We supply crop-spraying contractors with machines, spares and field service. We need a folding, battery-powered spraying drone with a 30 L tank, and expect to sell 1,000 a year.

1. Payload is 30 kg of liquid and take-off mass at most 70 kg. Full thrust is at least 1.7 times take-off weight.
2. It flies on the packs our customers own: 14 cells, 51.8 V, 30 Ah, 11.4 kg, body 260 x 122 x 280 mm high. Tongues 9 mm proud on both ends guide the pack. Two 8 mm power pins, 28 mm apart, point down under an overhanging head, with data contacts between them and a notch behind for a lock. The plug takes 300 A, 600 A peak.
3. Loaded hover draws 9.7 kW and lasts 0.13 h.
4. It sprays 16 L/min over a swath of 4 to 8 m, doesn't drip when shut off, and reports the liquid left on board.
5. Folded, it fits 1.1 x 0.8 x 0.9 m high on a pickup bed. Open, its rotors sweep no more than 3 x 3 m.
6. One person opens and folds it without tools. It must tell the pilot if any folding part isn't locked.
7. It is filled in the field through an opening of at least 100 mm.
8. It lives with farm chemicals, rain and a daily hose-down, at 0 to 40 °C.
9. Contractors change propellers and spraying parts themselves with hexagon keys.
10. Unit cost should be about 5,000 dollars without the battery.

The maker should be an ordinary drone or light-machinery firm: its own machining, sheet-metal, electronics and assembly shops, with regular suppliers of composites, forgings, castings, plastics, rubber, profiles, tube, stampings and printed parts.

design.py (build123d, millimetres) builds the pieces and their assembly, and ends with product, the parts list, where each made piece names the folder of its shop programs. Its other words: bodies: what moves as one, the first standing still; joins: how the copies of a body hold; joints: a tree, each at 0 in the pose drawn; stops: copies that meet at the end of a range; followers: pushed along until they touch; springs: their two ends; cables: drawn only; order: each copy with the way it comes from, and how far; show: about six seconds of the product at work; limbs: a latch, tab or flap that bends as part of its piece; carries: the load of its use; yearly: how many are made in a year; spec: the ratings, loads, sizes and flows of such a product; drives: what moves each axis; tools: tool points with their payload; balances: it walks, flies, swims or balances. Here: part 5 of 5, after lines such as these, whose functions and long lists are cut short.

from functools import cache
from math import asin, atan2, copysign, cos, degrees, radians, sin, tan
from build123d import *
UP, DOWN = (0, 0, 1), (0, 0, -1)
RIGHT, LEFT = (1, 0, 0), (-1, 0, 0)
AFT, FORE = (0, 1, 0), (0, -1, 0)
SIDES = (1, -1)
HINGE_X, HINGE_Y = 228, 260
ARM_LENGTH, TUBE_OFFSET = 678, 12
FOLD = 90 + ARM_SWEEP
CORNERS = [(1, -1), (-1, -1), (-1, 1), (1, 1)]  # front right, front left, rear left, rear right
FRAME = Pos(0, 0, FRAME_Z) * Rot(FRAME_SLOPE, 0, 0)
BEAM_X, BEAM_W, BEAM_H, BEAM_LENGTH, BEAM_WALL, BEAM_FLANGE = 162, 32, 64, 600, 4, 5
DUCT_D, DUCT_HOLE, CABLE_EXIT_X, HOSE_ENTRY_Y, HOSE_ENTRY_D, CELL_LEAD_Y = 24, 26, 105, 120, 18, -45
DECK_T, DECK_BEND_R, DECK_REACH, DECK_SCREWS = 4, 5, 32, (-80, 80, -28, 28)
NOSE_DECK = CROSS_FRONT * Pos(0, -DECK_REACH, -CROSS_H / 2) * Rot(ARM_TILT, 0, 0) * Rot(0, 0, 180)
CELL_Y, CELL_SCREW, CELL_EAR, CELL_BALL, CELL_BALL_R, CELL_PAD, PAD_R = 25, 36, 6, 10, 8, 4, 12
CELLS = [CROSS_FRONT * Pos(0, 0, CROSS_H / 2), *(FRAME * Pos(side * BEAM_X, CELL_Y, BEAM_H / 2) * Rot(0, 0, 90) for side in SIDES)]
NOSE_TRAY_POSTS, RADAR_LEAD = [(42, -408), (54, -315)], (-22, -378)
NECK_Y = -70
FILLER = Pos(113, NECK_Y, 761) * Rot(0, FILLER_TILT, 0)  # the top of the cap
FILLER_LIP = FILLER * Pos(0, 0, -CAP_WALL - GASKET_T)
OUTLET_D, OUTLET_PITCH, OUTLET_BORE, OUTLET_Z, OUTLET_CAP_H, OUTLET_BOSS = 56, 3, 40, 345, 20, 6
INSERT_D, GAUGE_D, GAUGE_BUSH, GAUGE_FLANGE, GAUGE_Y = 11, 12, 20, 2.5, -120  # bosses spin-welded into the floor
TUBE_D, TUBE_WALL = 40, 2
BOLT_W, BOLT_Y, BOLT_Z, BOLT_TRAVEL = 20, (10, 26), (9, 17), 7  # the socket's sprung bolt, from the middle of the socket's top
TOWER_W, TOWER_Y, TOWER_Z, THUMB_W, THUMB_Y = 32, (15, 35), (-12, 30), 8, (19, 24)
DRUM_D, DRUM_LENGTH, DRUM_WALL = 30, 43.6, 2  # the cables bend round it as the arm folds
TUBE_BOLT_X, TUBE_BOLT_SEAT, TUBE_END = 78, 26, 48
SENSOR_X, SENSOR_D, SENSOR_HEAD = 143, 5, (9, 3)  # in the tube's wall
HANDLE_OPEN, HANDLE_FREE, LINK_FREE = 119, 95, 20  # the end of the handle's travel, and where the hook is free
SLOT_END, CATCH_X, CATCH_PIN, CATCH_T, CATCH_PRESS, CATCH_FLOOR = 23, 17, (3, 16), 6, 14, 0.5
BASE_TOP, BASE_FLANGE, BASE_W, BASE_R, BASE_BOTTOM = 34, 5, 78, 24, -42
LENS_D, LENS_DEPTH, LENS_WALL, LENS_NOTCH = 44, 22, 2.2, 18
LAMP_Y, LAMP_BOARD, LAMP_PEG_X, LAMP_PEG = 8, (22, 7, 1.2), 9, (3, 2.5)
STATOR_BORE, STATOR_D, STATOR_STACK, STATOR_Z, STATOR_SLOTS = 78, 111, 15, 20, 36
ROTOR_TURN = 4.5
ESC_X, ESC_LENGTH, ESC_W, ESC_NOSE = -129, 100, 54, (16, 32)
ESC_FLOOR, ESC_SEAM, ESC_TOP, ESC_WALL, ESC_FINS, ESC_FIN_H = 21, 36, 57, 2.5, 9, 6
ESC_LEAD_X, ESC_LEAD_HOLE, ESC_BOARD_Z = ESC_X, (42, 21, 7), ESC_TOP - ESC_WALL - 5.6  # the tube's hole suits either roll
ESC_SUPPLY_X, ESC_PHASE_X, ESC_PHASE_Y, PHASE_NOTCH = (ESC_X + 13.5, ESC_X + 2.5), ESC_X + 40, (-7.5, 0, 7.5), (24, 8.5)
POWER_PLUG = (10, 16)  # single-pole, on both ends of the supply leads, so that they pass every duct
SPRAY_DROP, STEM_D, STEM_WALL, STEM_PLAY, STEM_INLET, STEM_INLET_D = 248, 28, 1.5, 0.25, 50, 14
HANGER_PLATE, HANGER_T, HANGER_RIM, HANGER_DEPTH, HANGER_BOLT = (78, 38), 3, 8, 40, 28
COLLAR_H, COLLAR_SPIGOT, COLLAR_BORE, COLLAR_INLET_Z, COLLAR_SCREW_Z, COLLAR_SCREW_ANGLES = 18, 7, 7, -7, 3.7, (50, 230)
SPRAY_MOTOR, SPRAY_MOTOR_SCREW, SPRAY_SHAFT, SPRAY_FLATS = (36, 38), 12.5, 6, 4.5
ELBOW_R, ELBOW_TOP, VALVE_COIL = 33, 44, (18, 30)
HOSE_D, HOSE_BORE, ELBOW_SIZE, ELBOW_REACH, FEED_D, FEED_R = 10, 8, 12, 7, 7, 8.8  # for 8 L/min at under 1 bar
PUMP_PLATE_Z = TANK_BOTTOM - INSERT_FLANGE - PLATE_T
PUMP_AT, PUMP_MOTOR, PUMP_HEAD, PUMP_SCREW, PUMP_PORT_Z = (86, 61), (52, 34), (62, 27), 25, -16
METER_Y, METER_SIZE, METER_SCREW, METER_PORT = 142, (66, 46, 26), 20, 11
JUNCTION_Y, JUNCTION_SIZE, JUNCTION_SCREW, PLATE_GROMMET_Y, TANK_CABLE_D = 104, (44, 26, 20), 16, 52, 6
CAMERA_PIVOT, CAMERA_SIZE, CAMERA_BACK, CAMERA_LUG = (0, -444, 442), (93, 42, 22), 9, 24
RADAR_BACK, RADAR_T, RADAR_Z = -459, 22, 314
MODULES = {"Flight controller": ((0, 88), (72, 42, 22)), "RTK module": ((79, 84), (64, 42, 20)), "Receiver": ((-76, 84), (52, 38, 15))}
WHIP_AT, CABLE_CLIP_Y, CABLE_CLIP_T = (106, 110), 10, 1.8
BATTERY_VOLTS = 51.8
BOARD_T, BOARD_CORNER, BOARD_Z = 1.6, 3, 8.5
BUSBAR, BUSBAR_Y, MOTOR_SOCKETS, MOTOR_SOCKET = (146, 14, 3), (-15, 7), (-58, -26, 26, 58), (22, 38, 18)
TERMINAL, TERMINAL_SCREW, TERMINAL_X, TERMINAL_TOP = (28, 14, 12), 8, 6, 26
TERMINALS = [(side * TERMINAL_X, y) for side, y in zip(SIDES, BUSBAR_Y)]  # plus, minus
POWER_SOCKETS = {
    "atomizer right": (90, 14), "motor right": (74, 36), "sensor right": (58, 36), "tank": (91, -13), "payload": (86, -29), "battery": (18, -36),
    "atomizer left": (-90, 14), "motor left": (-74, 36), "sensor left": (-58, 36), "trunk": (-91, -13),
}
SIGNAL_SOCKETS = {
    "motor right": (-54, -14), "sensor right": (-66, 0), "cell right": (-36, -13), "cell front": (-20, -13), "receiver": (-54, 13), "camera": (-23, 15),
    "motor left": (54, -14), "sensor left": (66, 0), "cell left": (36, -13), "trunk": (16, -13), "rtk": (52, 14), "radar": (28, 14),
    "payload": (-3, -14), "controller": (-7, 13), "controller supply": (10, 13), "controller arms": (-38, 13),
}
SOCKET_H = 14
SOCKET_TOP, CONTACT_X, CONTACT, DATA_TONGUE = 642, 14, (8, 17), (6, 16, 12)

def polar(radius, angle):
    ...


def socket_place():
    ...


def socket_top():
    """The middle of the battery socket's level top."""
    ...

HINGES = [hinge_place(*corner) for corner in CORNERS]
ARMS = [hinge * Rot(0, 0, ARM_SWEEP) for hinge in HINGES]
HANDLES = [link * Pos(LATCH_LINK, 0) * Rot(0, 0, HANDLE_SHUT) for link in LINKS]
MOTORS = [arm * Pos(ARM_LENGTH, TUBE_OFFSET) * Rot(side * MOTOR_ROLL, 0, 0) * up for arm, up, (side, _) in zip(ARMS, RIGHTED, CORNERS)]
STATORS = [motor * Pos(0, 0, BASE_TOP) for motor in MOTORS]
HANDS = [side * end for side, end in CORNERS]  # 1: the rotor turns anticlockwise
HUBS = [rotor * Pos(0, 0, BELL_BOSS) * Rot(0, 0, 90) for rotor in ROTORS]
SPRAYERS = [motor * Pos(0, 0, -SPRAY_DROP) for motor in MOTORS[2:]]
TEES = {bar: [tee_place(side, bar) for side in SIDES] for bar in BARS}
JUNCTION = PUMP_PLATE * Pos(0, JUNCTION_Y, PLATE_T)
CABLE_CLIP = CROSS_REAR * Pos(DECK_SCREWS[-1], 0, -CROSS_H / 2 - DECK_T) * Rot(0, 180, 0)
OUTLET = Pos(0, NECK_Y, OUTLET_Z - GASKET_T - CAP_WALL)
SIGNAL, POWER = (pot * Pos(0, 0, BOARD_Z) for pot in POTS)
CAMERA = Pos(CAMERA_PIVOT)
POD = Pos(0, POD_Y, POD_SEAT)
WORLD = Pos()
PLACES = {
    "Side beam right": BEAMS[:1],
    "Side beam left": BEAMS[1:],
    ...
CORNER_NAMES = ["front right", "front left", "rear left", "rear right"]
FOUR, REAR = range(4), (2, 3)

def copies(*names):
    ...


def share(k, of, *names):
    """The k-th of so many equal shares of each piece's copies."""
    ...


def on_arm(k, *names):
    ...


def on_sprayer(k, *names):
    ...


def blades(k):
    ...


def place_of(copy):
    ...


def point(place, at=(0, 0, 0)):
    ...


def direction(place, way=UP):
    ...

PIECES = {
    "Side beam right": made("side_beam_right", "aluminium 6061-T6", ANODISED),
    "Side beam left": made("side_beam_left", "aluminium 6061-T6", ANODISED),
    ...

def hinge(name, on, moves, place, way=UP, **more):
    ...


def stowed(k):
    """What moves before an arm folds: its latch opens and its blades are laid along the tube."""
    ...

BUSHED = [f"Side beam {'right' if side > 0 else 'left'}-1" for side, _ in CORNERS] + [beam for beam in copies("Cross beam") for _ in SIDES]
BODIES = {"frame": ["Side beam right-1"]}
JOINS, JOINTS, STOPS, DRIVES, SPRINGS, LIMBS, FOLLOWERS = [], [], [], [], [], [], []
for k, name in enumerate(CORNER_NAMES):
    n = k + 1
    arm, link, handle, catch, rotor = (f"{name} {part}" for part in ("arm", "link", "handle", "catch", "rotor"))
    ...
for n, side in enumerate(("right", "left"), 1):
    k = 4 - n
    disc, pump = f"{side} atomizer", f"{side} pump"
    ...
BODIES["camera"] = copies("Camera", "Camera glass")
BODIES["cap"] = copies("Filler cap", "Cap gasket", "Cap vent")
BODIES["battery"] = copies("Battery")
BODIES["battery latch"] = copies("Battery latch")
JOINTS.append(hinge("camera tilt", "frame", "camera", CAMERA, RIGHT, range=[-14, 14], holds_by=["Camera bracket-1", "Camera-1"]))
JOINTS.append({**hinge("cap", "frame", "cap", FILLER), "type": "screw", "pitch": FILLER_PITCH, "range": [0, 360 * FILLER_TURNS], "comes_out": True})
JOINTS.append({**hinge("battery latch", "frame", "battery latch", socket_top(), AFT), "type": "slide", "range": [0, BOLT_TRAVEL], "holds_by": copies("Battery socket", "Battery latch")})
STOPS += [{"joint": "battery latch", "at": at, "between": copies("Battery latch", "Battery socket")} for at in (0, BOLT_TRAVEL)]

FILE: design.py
JOINTS.append({**hinge("battery", "frame", "battery", PLACES["Battery"][0]), "type": "slide", "range": [0, 290], "comes_out": True})
JOINTS[-1] |= {"after": {"battery latch": BOLT_TRAVEL}, "holds_by": copies("Battery latch", "Battery")}
JOINS += [[bush, beam, "press"] for bush, beam in zip(copies("Duct bush"), BUSHED)]
JOINS += [[glass, "Camera-1", "glue"] for glass in copies("Camera glass")]
JOINS += [["Tank-1", cell, "rests"] for cell in copies("Weighing pad")]  # the drop-in tank is weighed, so it stands free in its seats
JOINS += [[boss, "Tank-1", "weld"] for boss in copies("Filler neck", "Outlet neck", "Gauge bush", "Tank insert")]  # spin welds
JOINS += [["Cap vent-1", "Filler cap-1", "snap"], ["Cap gasket-1", "Filler cap-1", "press"]]
JOINS.append(["Satellite antenna-1", "Nose hood-1", "glue"])
JOINS += [[bar, "Power board-1", "solder"] for bar in copies("Busbar")]
JOINS += [[f"{name} potting-1", f"{name} {part}-1", "glue"] for name in ("Signal", "Power") for part in ("tray", "board")]

# ---- order of assembly


def put(these, way=UP, travel=70):
    """Steps that bring each copy in from a direction of its own coordinates; those that come the same way share a step."""
    steps = {}
    for copy in these:
        steps.setdefault(tuple(direction(place_of(copy), way)), []).append(copy)
    return [{"put": together, "from": list(source), "travel": travel} for source, together in steps.items()]


def aside(name, steps, place, way, travel):
    """Builds a group, then brings it in."""
    return [{"group": name, "steps": steps}, {"put": [f"@{name}"], "from": direction(place, way), "travel": travel}]


def start(*these):
    return [{"put": list(these)}]


def motor_steps(k):
    part = lambda *names: on_arm(k, *names)
    upper, lower = zip(part("Bearing outer ring"), part("Bearing inner ring"))
    below = direction(STATORS[k], DOWN)
    rotor = start(*part("Rotor bell")) + put(part("Motor shaft")) + put(part("Magnet ring"), DOWN)
    steps = start(*part("Stator carrier")) + [{"put": list(upper), "from": below, "travel": 50}] + put(part("Stator"))
    steps += aside(f"rotor {k + 1}", rotor, STATORS[k], UP, 70)  # a tube from below backs the upper inner ring
    steps += put(part("Bearing spacer", "Bearing sleeve"), DOWN) + [{"put": list(lower), "from": below, "travel": 20}]
    steps += put(part("Shaft washer")) + put(part("Shaft screw"))
    return steps + put(part("Motor base"), DOWN) + put(part("Motor screw"))


def atomizer_steps(k):
    part = lambda *names: on_sprayer(k, *names)
    disc = start(*part("Spray disc")) + put(part("Disc cover"))
    steps = start(*part("Spray collar")) + put(part("Atomizer motor", "Atomizer rotor"), UP, 60) + put(part("Collar screw")) + put(part("Spray elbow"), RIGHT)
    steps += aside(f"disc {k + 1}", disc, MOTORS[k], DOWN, 30) + put(part("Disc screw")) + put(part("Atomizer housing")) + put(part("Housing screw"))
    steps += put(part("Atomizer stem")) + put(part("Stem grommet"), UP, 20) + put(part("Atomizer bracket"))
    return steps + put(part("Stem bolt")) + put(part("Stem nut"))


def arm_steps(k):
    part = lambda *names: on_arm(k, *names)
    n, motor = k + 1, MOTORS[k]
    steps = start(*part("Arm head")) + [{"put": part("Cable drum"), "from": direction(ARMS[k], LEFT), "travel": 40}] + put(part("Hinge bush"), UP, 20)
    steps += put(part("Arm tube"), RIGHT) + put(part("Tube bolt")) + put(part("Tube nut")) + put(part("Arm sensor", "Tube plug"), UP, 20)
    steps += aside(f"motor {n}", motor_steps(k), motor, RIGHT, 130) + put(part("Key screw")) + put(part("Clamp screw")) + put(part("Controller tray"))
    steps += aside(f"controller {n}", start(*part("Controller case")) + put(part("Controller board"), DOWN), motor, UP, 60)
    steps += put(part("Controller strap"), DOWN) + put(part("Controller screw"))
    steps += aside(f"lamp {n}", start(*part("Lamp lens")) + put(part("Lamp"), DOWN), motor, RIGHT, 40) + put(part("Lens screw"))
    if k in REAR:
        steps += aside(f"atomizer {n}", atomizer_steps(k), motor, DOWN, 40) + put(on_sprayer(k, "Atomizer screw"))
    steps = aside(f"arm {n}", steps, ARMS[k], RIGHT, 80)
    steps += put(part("Hinge pin"), UP, 100) + put(part("Hinge washer"), UP, 20) + put(part("Hinge nut"), UP, 20)
    steps += put(part("Latch pin long"), UP, 45) + put(part("Latch stud"), UP, 90)
    steps += aside(f"handle {n}", start(*part("Latch handle")) + put(part("Arm magnet", "Latch pin short")), ARMS[k], RIGHT, 40)
    steps += put(part("Latch screw")) + put(part("Catch spring"), UP, 15)
    steps.append({"put": part("Latch catch"), "path": [direction(HANDLES[k], move) for move in ((-1.9, 1.5, 0), (11, 20, 0))]})
    return steps + put(part("Catch pin"), UP, 25)


def propeller_steps(k):
    part = lambda *names: on_arm(k, *names)
    lower, upper = part("Hub plate")
    washers = part("Blade washer")
    steps = start(lower) + put(part("Blade pin")) + put(part("Hub spacer")) + put(washers[::2])
    for blade, bush in zip(blades(k), part("Blade bush")):
        steps += aside(f"bushed {blade}", start(blade) + put([bush], UP, 20), HUBS[k], UP, 40)
    steps += put(washers[1::2]) + put([upper]) + put(part("Pivot washer")) + put(part("Blade screw"))
    return aside(f"propeller {k + 1}", steps, HUBS[k], UP, 40) + put(part("Hub screw"))


def order():
    every = copies
    right, left = ([bush for bush, beam in zip(every("Duct bush"), BUSHED) if beam == f"Side beam {hand}-1"] for hand in ("right", "left"))
    steps = start("Side beam right-1") + put(right, UP, 20) + [{"put": every("Cross beam"), "from": LEFT, "travel": 40}]
    steps += aside("left beam", start("Side beam left-1") + put(left, UP, 20), WORLD, LEFT, 70) + put(share(1, 2, "Duct bush"), UP, 20)
    steps += put(every("Frame dowel")) + put(every("Hinge bracket"), RIGHT) + put(every("Frame screw"))
    steps += put(every("Cable seal", "Lead grommet")) + put(every("Hose grommet"), DOWN)
    steps += put(every("Parking clip"), RIGHT) + put(every("Clip screw")) + put(every("Battery rail"), RIGHT) + put(every("Rail screw"))
    steps += [{"put": list(cell), "from": UP, "travel": 50} for cell in zip(every("Load cell"), every("Weighing pad"))]
    steps += [{"put": every("Battery socket", "Battery latch"), "from": UP, "travel": 70}] + put(every("Cell screw"))
    # landing gear
    for n, side in enumerate(SIDES, 1):
        here = lambda name: [copy for copy, (x, _) in zip(every(name), CORNERS) if x == side]
        skid = start(f"Skid-{n}") + put(here("Gear mount"), UP, 100) + put(here("Skid bolt")) + put(here("Skid nut"))
        steps += aside(f"skid {n}", skid, FRAME, DOWN, 40)
    steps += put(every("Mount screw"), UP, 30) + put(every("Foot"), FORE, 40)
    for bar in ("Front", "Rear"):
        tee_halves = [f"{bar} tee half A-1", f"{bar} tee half B-2"], [f"{bar} tee half B-1", f"{bar} tee half A-2"]
        behind, ahead = (direction(TEES[bar.lower()][0], way) for way in (AFT, FORE))
        steps += [{"put": these, "from": source, "travel": 40} for these, source in ((tee_halves[0], behind), ([f"Crossbar {bar.lower()}-1"], ahead), (tee_halves[1], ahead))]
    steps += put(every("Tee screw", "Crossbar bolt"), UP, 40) + put(every("Crossbar nut"), UP, 20)
    # electronics
    potted = lambda name, board: aside(f"{name} module", start(f"{name} tray-1") + board + [{"put": [f"{name} potting-1"], "in_place": "poured"}], WORLD, UP, 40)
    nose = start("Nose deck-1") + put(every("Deck rib"), DOWN) + put(every("Rib screw")) + put(every(*MODULES)) + put(every("Module screw"))
    nose += put(every("Receiver antenna")) + put(every("Antenna screw")) + potted("Signal", put(every("Signal board"))) + put(share(0, 2, "Board screw"))
    nose += put(every("Camera bracket"), DOWN) + put(every("Camera screw"))
    nose += aside("camera", start("Camera-1") + put(every("Camera glass")), WORLD, FORE, 40) + put(every("Camera bolt")) + put(every("Camera nut"))
    power = start("Power board-1") + put(every("Busbar")) + put(every("Motor socket", "Battery terminal")) + put(every("Busbar washer")) + put(every("Busbar screw"))
    tail = start("Tail deck-1") + potted("Power", aside("power board", power, WORLD, UP, 40)) + put(share(1, 2, "Board screw"))
    steps += aside("nose deck", nose, WORLD, FORE, 80) + aside("tail deck", tail, WORLD, DOWN, 100)
    steps += put(every("Cable clip"), UP, 30) + put(every("Deck screw"), UP, 30) + put(every("Rib bolt"), UP, 40)
    steps += put(every("Short hood post", "Long hood post", "Nose tray post", "Tail tray post"), UP, 20)
    for k in FOUR:
        steps += arm_steps(k)
    # covers: the hoods go on last, when every lead is plugged in
    steps.append({"group": "nose tray", "steps": start("Nose tray-1") + put(every("Radar grommet"))})
    steps += [{"put": [cover], "path": [[0, 0, -50], [0, end * 250, 0]]} for cover, end in (("@nose tray", -1), ("Tail tray-1", 1))] + put(every("Tray screw"))
    radar = start("Radar bracket-1") + put(every("Radar"), FORE) + put(every("Radar screw"), UP, 20)
    steps += aside("radar", radar, WORLD, DOWN, 40) + put(every("Radar bracket screw"), UP, 30)
    hood = start("Nose hood-1") + put(every("Satellite antenna")) + put(every("Antenna pod"), UP, 90) + put(every("Pod screw"), UP, 40)
    steps += aside("nose hood", hood, WORLD, UP, 200) + put(every("Tail hood"), UP, 130) + put(every("Hood screw"))
    # tank, battery and propellers
    pumps = start("Pump plate-1") + put(every("Pump", "Pump impeller")[::2], DOWN) + put(every("Pump", "Pump impeller")[1::2], DOWN)
    pumps += put(every("Flowmeter"), DOWN) + put(every("Pump screw")) + put(every("Tank socket", "Plate grommet")) + put(every("Socket screw"))
    outlet = start("Outlet cap-1") + put(every("Outlet gasket")) + put(every("Outlet tee"), DOWN)
    tank = start("Tank-1") + put(every("Filler neck", "Outlet neck")) + put(every("Tank insert", "Strainer", "Gauge bush"), DOWN)
    tank += put(every("Level gauge"), DOWN, 340) + aside("outlet", outlet, WORLD, DOWN, 40)
    tank += aside("pumps", pumps, WORLD, DOWN, 80) + put(every("Plate screw"))
    steps += aside("tank", tank, WORLD, UP, 380)
    steps += aside("cap", start("Filler cap-1") + put(every("Cap gasket")) + put(every("Cap vent")), FILLER, UP, 50)
    steps.append({"put": every("Battery"), "from": UP, "travel": 290, "aside": {"Battery latch-1": [0, BOLT_TRAVEL, 0]}})
    return steps + [step for k in FOUR for step in propeller_steps(k)]


# ---- cables and hoses

RED, CORD, HOSE = "#b3241c rubber", "black rubber", "#1d1e20 rubber"
POWER_D, SIGNAL_D, SPRAY_D, LEAD_D = 6.5, 4, 5, 3
SLACK_R, SLACK_STEP, SLACK_TURNS = 8.5, 20, 3.5  # the bundle lies in a loose helix in the tube, which the fold draws out


def via(body, place, *points):
    return [(body, (place * Pos(at)).position) for at in points]


def cable(d, finish, route):
    """A cable along the corners of its route, each rounded to a little over three diameters."""
    corners = [at for _, at in route]
    legs = [b - a for a, b in zip(corners, corners[1:])]
    cuts = [0, *(3.2 * d * tan(radians(a.get_angle(b) / 2)) for a, b in zip(legs, legs[1:])), 0]
    through = []
    for n, leg in enumerate(legs):
        way, fit = leg.normalized(), min(1, leg.length / max(cuts[n] + cuts[n + 1], 1))
        for body, at in ((route[n][0], corners[n] + way * cuts[n] * fit), (route[n + 1][0], corners[n + 1] - way * cuts[n + 1] * fit)):
            if through and (at - Vector(through[-1][1])).length < 1.5:
                if len(through) == 1:
                    continue
                through.pop()
            through.append([body, [round(v, 2) for v in at], [round(v, 4) for v in way]])
    return {"d": d, "finish": finish, "through": through}

def plug(board, socket, rise):
    """Down into a socket of a board."""
    x, y = (POWER_SOCKETS if board is POWER else SIGNAL_SOCKETS)[socket]
    top = BOARD_T + SOCKET_H
    return via("frame", board, (x, y, top + rise), (x, y, top))


def on_module(name, x, rise):
    (a, b), (*_, height) = MODULES[name]
    return via("frame", NOSE_DECK, (a + x, b, height + rise), (a + x, b, height - 2))


def in_frame(k, *points):
    """Points about a hinge: x from the middle of the frame outward, y away from its middle, z upward."""
    return via("frame", HINGES[k], *((x - HINGE_X, y, HANDS[k] * z) for x, y, z in points))


def in_plan(k, *points):
    """Points of the aircraft on a corner's side."""
    return via("frame", WORLD, *((CORNERS[k][0] * x, y, z) for x, y, z in points))


def at_motor(k, *points):
    return via(f"{CORNER_NAMES[k]} arm", MOTORS[k], *((x, HANDS[k] * y, z) for x, y, z in points))


def round_drum(k, d, y, z, level):
    """One lane of the bundle: past the tube's bolt, round the drum at its own level, and into the cable seal."""
    past, arm, r = 2.5 if y > 0 else -5.5, f"{CORNER_NAMES[k]} arm", (DRUM_D + d) / 2 + 0.2
    lane = [(x, TUBE_OFFSET + y + past, HANDS[k] * z) for x in (105, 60)]
    return via(arm, ARMS[k], *lane, (0, r, HANDS[k] * level)) + in_frame(k, (HINGE_X - 32, y, z))


def down_arm(k, d, y, z, level):
    """The same lane from the far end of its slack."""
    helix = [(156 + SLACK_STEP * n, *polar(SLACK_R, 90 * n)) for n in range(int(4 * SLACK_TURNS), 0, -1)]
    lane = [(x, TUBE_OFFSET + y + a, HANDS[k] * z + b) for x, a, b in helix]
    return via(f"{CORNER_NAMES[k]} arm", ARMS[k], *lane) + round_drum(k, d, y, z, level)


def arm_cables(k):
    """Controller, motor, lamp and arm sensor of one corner. The supply leads have a plug at each end, and are laid in the beams before the frame is shut."""
    (side, end), hand = CORNERS[k], "right" if CORNERS[k][0] > 0 else "left"
    board, cables = SIGNAL if end < 0 else POWER, []
    for finish, x, lane, up, pole in zip((RED, CORD), ESC_SUPPLY_X[::-1], (-2, -10), SIDES, BUSBAR_Y):
        route = at_motor(k, (x, 0, ESC_BOARD_Z - POWER_PLUG[1]), (x, 0, lane), (x - 80, 0, lane)) + down_arm(k, POWER_D, -1, 6 * up, 8.5 * up)
        socket = (POWER * Pos(MOTOR_SOCKETS[3 if end > 0 else 2], pole, BOARD_T + BUSBAR[2] + MOTOR_SOCKET[2] + POWER_PLUG[1])).position
        if end > 0:
            behind, exit_x = k, CABLE_EXIT_X + 2.5
            route += in_frame(k, (170, -1, 6 * up), (150, 3, 7 * up), (exit_x, 3, 7 * up))
        else:  # across the front beam, and aft in the other side beam
            across, behind, exit_x = 1 - k, 2 + k, CABLE_EXIT_X - 3
            route += in_frame(k, (120, -1, 6 * up), (40, 10 * side, 4 * up)) + in_frame(across, (40, 10 * side, 4 * up), (120, -7, 4 * up), (BEAM_X + 8, -7, 4 * up))
            route += via("frame", FRAME, *((-side * (BEAM_X + 5.5), y, 7.5 * up) for y in (-180, 180))) + in_frame(behind, (BEAM_X + 8, -4, 7.3 * up), (exit_x, -4, 7 * up))
        arch = socket.Z + 26 - 4 * up
        route += in_frame(behind, (exit_x, 42, 7 * up)) + in_plan(behind, (exit_x, 306, arch), (socket.X, socket.Y, arch), tuple(socket))
        cables.append(cable(POWER_D, finish, route))
    out = lambda z: in_frame(k, (CABLE_EXIT_X, -1.5, z), (CABLE_EXIT_X + 4, 42, z))
    over = in_plan(k, (88, -303, 512)) if end < 0 else in_plan(k, (116, 350, 600))
    route = at_motor(k, (ESC_X - 6, 0, ESC_BOARD_Z), (ESC_X - 6, 0, 5), (ESC_X - 80, 0, 5)) + down_arm(k, SIGNAL_D, -2, 0, 14) + out(0) + over
    cables.append(cable(SIGNAL_D, CORD, route + plug(board, f"motor {hand}", 24)))
    for y in ESC_PHASE_Y:
        cables.append(cable(POWER_D, CORD, at_motor(k, (ESC_PHASE_X + 3, y, ESC_SEAM + 4), (-57, y, ESC_SEAM + 4), (-47, y, BASE_TOP + STATOR_Z - 8.5))))
    lamp = TUBE_END + LENS_DEPTH - LENS_WALL - LAMP_PEG[1] - LAMP_BOARD[2]
    cables.append(cable(2, CORD, at_motor(k, (lamp, 0, LAMP_Y), (-60, -7, 11), (ESC_X + 20, -7, 11), (ESC_X - 13, 0, 11), (ESC_X - 13, 0, ESC_BOARD_Z))))
    loop = [(SENSOR_X + x, TUBE_OFFSET + y, HANDS[k] * z) for x, y, z in ((0, TUBE_D / 2 - TUBE_WALL - 1, 0), (0, 8, 5), (70, 8, 11), (70, -10, 11))]
    lead = via(f"{CORNER_NAMES[k]} arm", ARMS[k], *loop) + round_drum(k, 2.5, -6, 4.5, 17.5) + out(4.5)
    over = in_plan(k, (100, -320, 512)) if end < 0 else in_plan(k, (112, 366, 612))
    cables.append(cable(2.5, CORD, lead + over + plug(board, f"sensor {hand}", 24 if end < 0 else 34)))
    return cables


def spray_lines(k):
    """From the tank through a pump and the flowmeter to one atomizer, and that atomizer's cable."""
    side, hand = CORNERS[k][0], "right" if CORNERS[k][0] > 0 else "left"
    (x, y), z, port, tee = PUMP_AT, PUMP_PLATE_Z + PUMP_PORT_Z, PUMP_HEAD[0] / 2 + 8, OUTLET.position.Z - OUTLET_BOSS - 9
    meter, stem = METER_SIZE[0] / 2 + 10, BASE_BOTTOM - HANGER_T - STEM_INLET
    hose = in_plan(k, (meter, METER_Y + METER_PORT, z), (BEAM_X - 12, METER_Y + METER_PORT, z))
    hose += via("frame", FRAME, *((side * (BEAM_X - a), b, c) for a, b, c in ((0, HOSE_ENTRY_Y, -70), (2, HOSE_ENTRY_Y, 0), (6, 200, 0)))) + in_frame(k, (BEAM_X - 7, 5, 0))
    hose += down_arm(k, HOSE_D, 5, 0, 0)[::-1] + at_motor(k, (ESC_X - 80, 10, -4), (-60, 10, -4), (10, 3.4, 7), (62, 3.4, 7), (62, 3.4, -42), (18, 12, -94), (18, 12, -140), (ELBOW_R, 0, -180), (ELBOW_R, 0, ELBOW_TOP - SPRAY_DROP))
    lead = at_motor(k, (-5.5, 0, COLLAR_SPIGOT + SPRAY_MOTOR[1] - SPRAY_DROP), (-5.5, 0, stem - 7), (34, 0, stem + 8), (58, -5, -44), (58, -5, 0), (-60, -10, -4), (ESC_X - 80, -10, -4))
    lead += down_arm(k, SPRAY_D, -7, 0, -14.5) + in_frame(k, (CABLE_EXIT_X - 5, -7, 0), (CABLE_EXIT_X - 1, 30, 0)) + in_plan(k, (112, 322, 610)) + plug(POWER, f"atomizer {hand}", 34)
    coil = (ELBOW_R, -8, ELBOW_TOP - 8 - SPRAY_DROP)
    valve = at_motor(k, coil, (ELBOW_R, -8, stem - 22), (ELBOW_R - 6, -2, stem - 2), (5.5, -2, stem - 2), (5.5, -2, COLLAR_SPIGOT + SPRAY_MOTOR[1] - SPRAY_DROP))
    pump_lead = via("frame", JUNCTION, *((side * a, b, JUNCTION_SIZE[2] / 2) for a, b in ((JUNCTION_SIZE[0] / 2, 0), (x, 0), (x, y + PUMP_MOTOR[0] / 2 - JUNCTION_Y))))
    return [
        cable(12, HOSE, in_plan(k, (28, NECK_Y, tee), (x, NECK_Y, tee), (x, y - port - 30, z), (x, y - port, z))),
        cable(HOSE_D, HOSE, in_plan(k, (x, y + port, z), (x, METER_Y - METER_PORT, z), (meter, METER_Y - METER_PORT, z))),
        cable(HOSE_D, HOSE, hose),
        cable(SPRAY_D, CORD, lead),
        cable(2, CORD, valve),
        cable(SIGNAL_D, CORD, pump_lead),
    ]


def body_cables():
    """Battery leads, the two trunks between the boards, the tank's cable, and the nose's equipment."""
    world = lambda *points: via("frame", WORLD, *points)
    cables = []
    for finish, (x, y) in zip((RED, CORD), TERMINALS):
        top = (POWER * Pos(x, y, BOARD_T + BUSBAR[2] + TERMINAL_TOP)).position
        cables.append(cable(9, finish, world((x, socket_place().position.Y + 15, SOCKET_TOP - 20), (x, top.Y, SOCKET_TOP - 20), top)))
    cables.append(cable(LEAD_D, CORD, via("frame", socket_top(), (POWER_SOCKETS["battery"][0], TOWER_Y[0], -18)) + plug(POWER, "battery", 47)))
    for name, rear, front, over in (("trunk", 2, 1, (96, 300, 602)), ("payload", 3, 0, (98, 296, 604))):
        side = CORNERS[rear][0]
        trunk = plug(POWER, name, 26)[::-1] + in_plan(rear, over) + in_frame(rear, (CABLE_EXIT_X - 6, 24, 0), (CABLE_EXIT_X - 4, -9, 0), (BEAM_X + 3, -9, 0))
        trunk += via("frame", FRAME, (side * (BEAM_X + 3), 200, 18), (side * BEAM_X, -200, 18))
        trunk += in_frame(front, (BEAM_X + 3, -7, 0), (CABLE_EXIT_X - 6, -7, 0), (CABLE_EXIT_X - 6, 34, 0)) + in_plan(front, (60, -296, 516))
        cables.append(cable(SPRAY_D, CORD, trunk + plug(SIGNAL, name, 28)))
    low, high = PUMP_PLATE_Z + PUMP_PORT_Z - 2, JUNCTION.position.Z + JUNCTION_SIZE[2] / 2
    clipped = via("frame", CABLE_CLIP, *((x, CABLE_CLIP_Y, TANK_CABLE_D / 2 + CABLE_CLIP_T) for x in (-40, DECK_SCREWS[-1])))
    tank = plug(POWER, "tank", 26)[::-1] + world((122, 294, 606), (122, 286, 544)) + clipped + world((0, 256, high), (0, JUNCTION_Y + JUNCTION_SIZE[1] / 2 + 22, high))
    cables.append(cable(TANK_CABLE_D, CORD, tank))
    meter = [(3, PLATE_GROMMET_Y, low), (3, METER_Y - METER_SIZE[1] / 2, low)]
    gauge = [(-3, PLATE_GROMMET_Y, low), (-44, -20, low + 6), (-44, GAUGE_Y, low + 14), (-7, GAUGE_Y, low + 14)]
    for lead in (meter, gauge):
        x = lead[0][0]
        cables.append(cable(LEAD_D, CORD, world((x, JUNCTION_Y - JUNCTION_SIZE[1] / 2, high + 3), (x, PLATE_GROMMET_Y, high + 3), *lead)))
    controller = [("Flight controller", socket, x) for socket, x in (("controller arms", -18), ("controller", -8), ("controller supply", 8))]
    for name, socket, x in (*controller, ("RTK module", "rtk", 0), ("Receiver", "receiver", 0)):
        cables.append(cable(SIGNAL_D, CORD, plug(SIGNAL, socket, 20)[::-1] + on_module(name, x, 44 - MODULES[name][1][2])))
    lens = via("camera", CAMERA, (28, -CAMERA_BACK, 4)) + world((28, -436, 446), (28, -436, 510))
    cables.append(cable(LEAD_D, CORD, lens + plug(SIGNAL, "camera", 30)))
    x, y = RADAR_LEAD
    radar = world((x, RADAR_BACK, RADAR_Z + 12), (x, y, RADAR_Z + 12), (x, y, 424), (-28, -436, 430), (-28, -436, 510))
    cables.append(cable(SIGNAL_D, CORD, radar + plug(SIGNAL, "radar", 30)))
    slack = [(0, 0, 0), (0, 0, -46), (48, 10, -50), (48, 90, -46), (-40, 90, -46), (-40, 50, -46)]  # enough to lift the hood off and reach the plug
    cables.append(cable(LEAD_D, CORD, via("frame", POD, *slack) + on_module("RTK module", -12, 46)))
    for side, x in zip(SIDES, (10, -10)):
        whip = via("frame", NOSE_DECK, *((side * (WHIP_AT[0] - a), WHIP_AT[1] + b, z) for a, b, z in ((5, 0, 8), (22, 4, 8), (34, 2, 40))))
        cables.append(cable(2, CORD, whip + on_module("Receiver", x, 25)))
    for cell, k, hand in zip(CELLS[1:], (0, 1), ("right", "left")):
        side = CORNERS[k][0]
        route = via("frame", cell, (-CELL_SCREW - 7, 0, 3), (-CELL_SCREW - 10, 0, 3), (CELL_LEAD_Y - CELL_Y, 0, 14))
        route += via("frame", FRAME, (side * BEAM_X, CELL_LEAD_Y, 12), (side * (BEAM_X - 7), -200, 8))
        route += in_frame(k, (BEAM_X - 7, -4, -9), (CABLE_EXIT_X + 3, -4, -9), (CABLE_EXIT_X + 3, 30, -6)) + in_plan(k, (70, -300, 500))
        cables.append(cable(LEAD_D, CORD, route + plug(SIGNAL, f"cell {hand}", 20)))
    cables.append(cable(LEAD_D, CORD, via("frame", CELLS[0], (18, -12, 5), (18, -30, 5)) + plug(SIGNAL, "cell front", 36)))
    return cables


# Rails: 51.8 V from the battery (58.8 V full; 187 A in loaded hover, 570 A peak, 25 mm2 leads), switched and fused in the pack, over the
#   busbars to the four motor sockets (47 A each, 142 A peak, 8 AWG silicone leads); through six fuses that break 1000 A to the atomizers
#   (10 A each), the pumps (0.6 A each), the flight controller and two 100 V converters. Flight 12 V, 1 A: radar, receiver, RTK module.
#   Payload 12 V, 1 A: camera, flowmeter, level gauge. 5 V, 0.3 A from a regulator on each board: arm sensors and load cells.
# Drivers: each rotor has its speed controller (three 8 AWG phase leads, sensorless, no brake), commanded over the flight bus (CAN)
#   through its motor signal cable; it also feeds the arm's lamp. Atomizers and pumps have their drivers built in, and each atomizer's
#   driver works its valve. They, the flowmeter, the level gauge and the battery's data contacts are on a second bus, so that a wet plug
#   can't silence the rotors; pumps, flowmeter and gauge hang on the tank socket, which has the tank's one cable. Arm sensors and load
#   cells reach the flight controller through the boards and the trunk. The handset's stop command, or the pack's power button, cuts all drives.
CABLES = [*(line for k in FOUR for line in arm_cables(k)), *(line for k in REAR for line in spray_lines(k)), *body_cables()]


def spinning(turns):
    """Rotors, atomizers and pumps after so many turns of the rotors."""
    rotors = {f"{name} rotor": (360 * turns - ROTOR_TURN) * hand for name, hand in zip(CORNER_NAMES, HANDS)}
    return {**rotors, **{f"{side} {part}": 720 * turns for side in ("right", "left") for part in ("atomizer", "pump")}}


SHOW = [
    {"move": {**spinning(4), "camera tilt": 12}, "seconds": 3, "steady": True},
    {"move": {f"{name} catch": -CATCH_PRESS for name in CORNER_NAMES}, "seconds": 0.2},
    {"move": {joint: value for k in FOUR for joint, value in stowed(k).items() if "handle" in joint or "blade" in joint}, "seconds": 1},
    {"move": {f"{name} link": LINK_FREE for name in CORNER_NAMES}, "seconds": 0.4},
    {"move": {f"{name} fold": -FOLD for name in CORNER_NAMES[:2]}, "seconds": 1.3},
    {"move": {f"{name} fold": -FOLD for name in CORNER_NAMES[2:]}, "seconds": 1.3},
]


THRUST = 340  # newtons from each rotor at 3,750 rpm and 7.35 kW; the 70 kg hover takes half of it, at 2,670 rpm and 7.6 N m
LOADS = [{"on": f"Stator carrier-{k + 1}", "newtons": THRUST, "way": direction(MOTORS[k]), "at": point(STATORS[k])} for k in FOUR]
FLOWS = [
    {"of": "water", "bar": 0, "in": point(FILLER_LIP, (0, 0, -20)), "out": point(PLACES["Outlet tee"][0], (24, 0, -9)), "bore": 8},
    {"of": "water", "bar": 1, "in": point(SPRAYERS[0], (ELBOW_R, 0, ELBOW_TOP - 4)), "out": point(SPRAYERS[0], (FEED_R, 0, 1 - COLLAR_H)), "bore": 6},
]

product = {
    "name": "Folding 30 L spraying quadcopter",
    "yearly": 1000,
    "pieces": PIECES,
    "bodies": BODIES,
    "joins": JOINS,
    "joints": JOINTS,
    "stops": STOPS,
    "springs": SPRINGS,
    "limbs": LIMBS,
    "followers": FOLLOWERS,
    "drives": DRIVES,
    "tools": [{"on": "Tank-1", "at": [0, NECK_Y, 560], "payload_kg": 30}],
    "carries": [{"on": ["Tank-1"], "newtons": 300}],
    "cables": CABLES,
    "balances": True,
    "order": order(),
    "show": SHOW,
    "spec": {
        "size": [None, None, 775],
        "grams": 39400,
        "volts": BATTERY_VOLTS,
        "watts": 9700,  # in loaded hover
        "run_hours": 0.13,
        "flows": FLOWS,
        "loads": LOADS,
    },
}
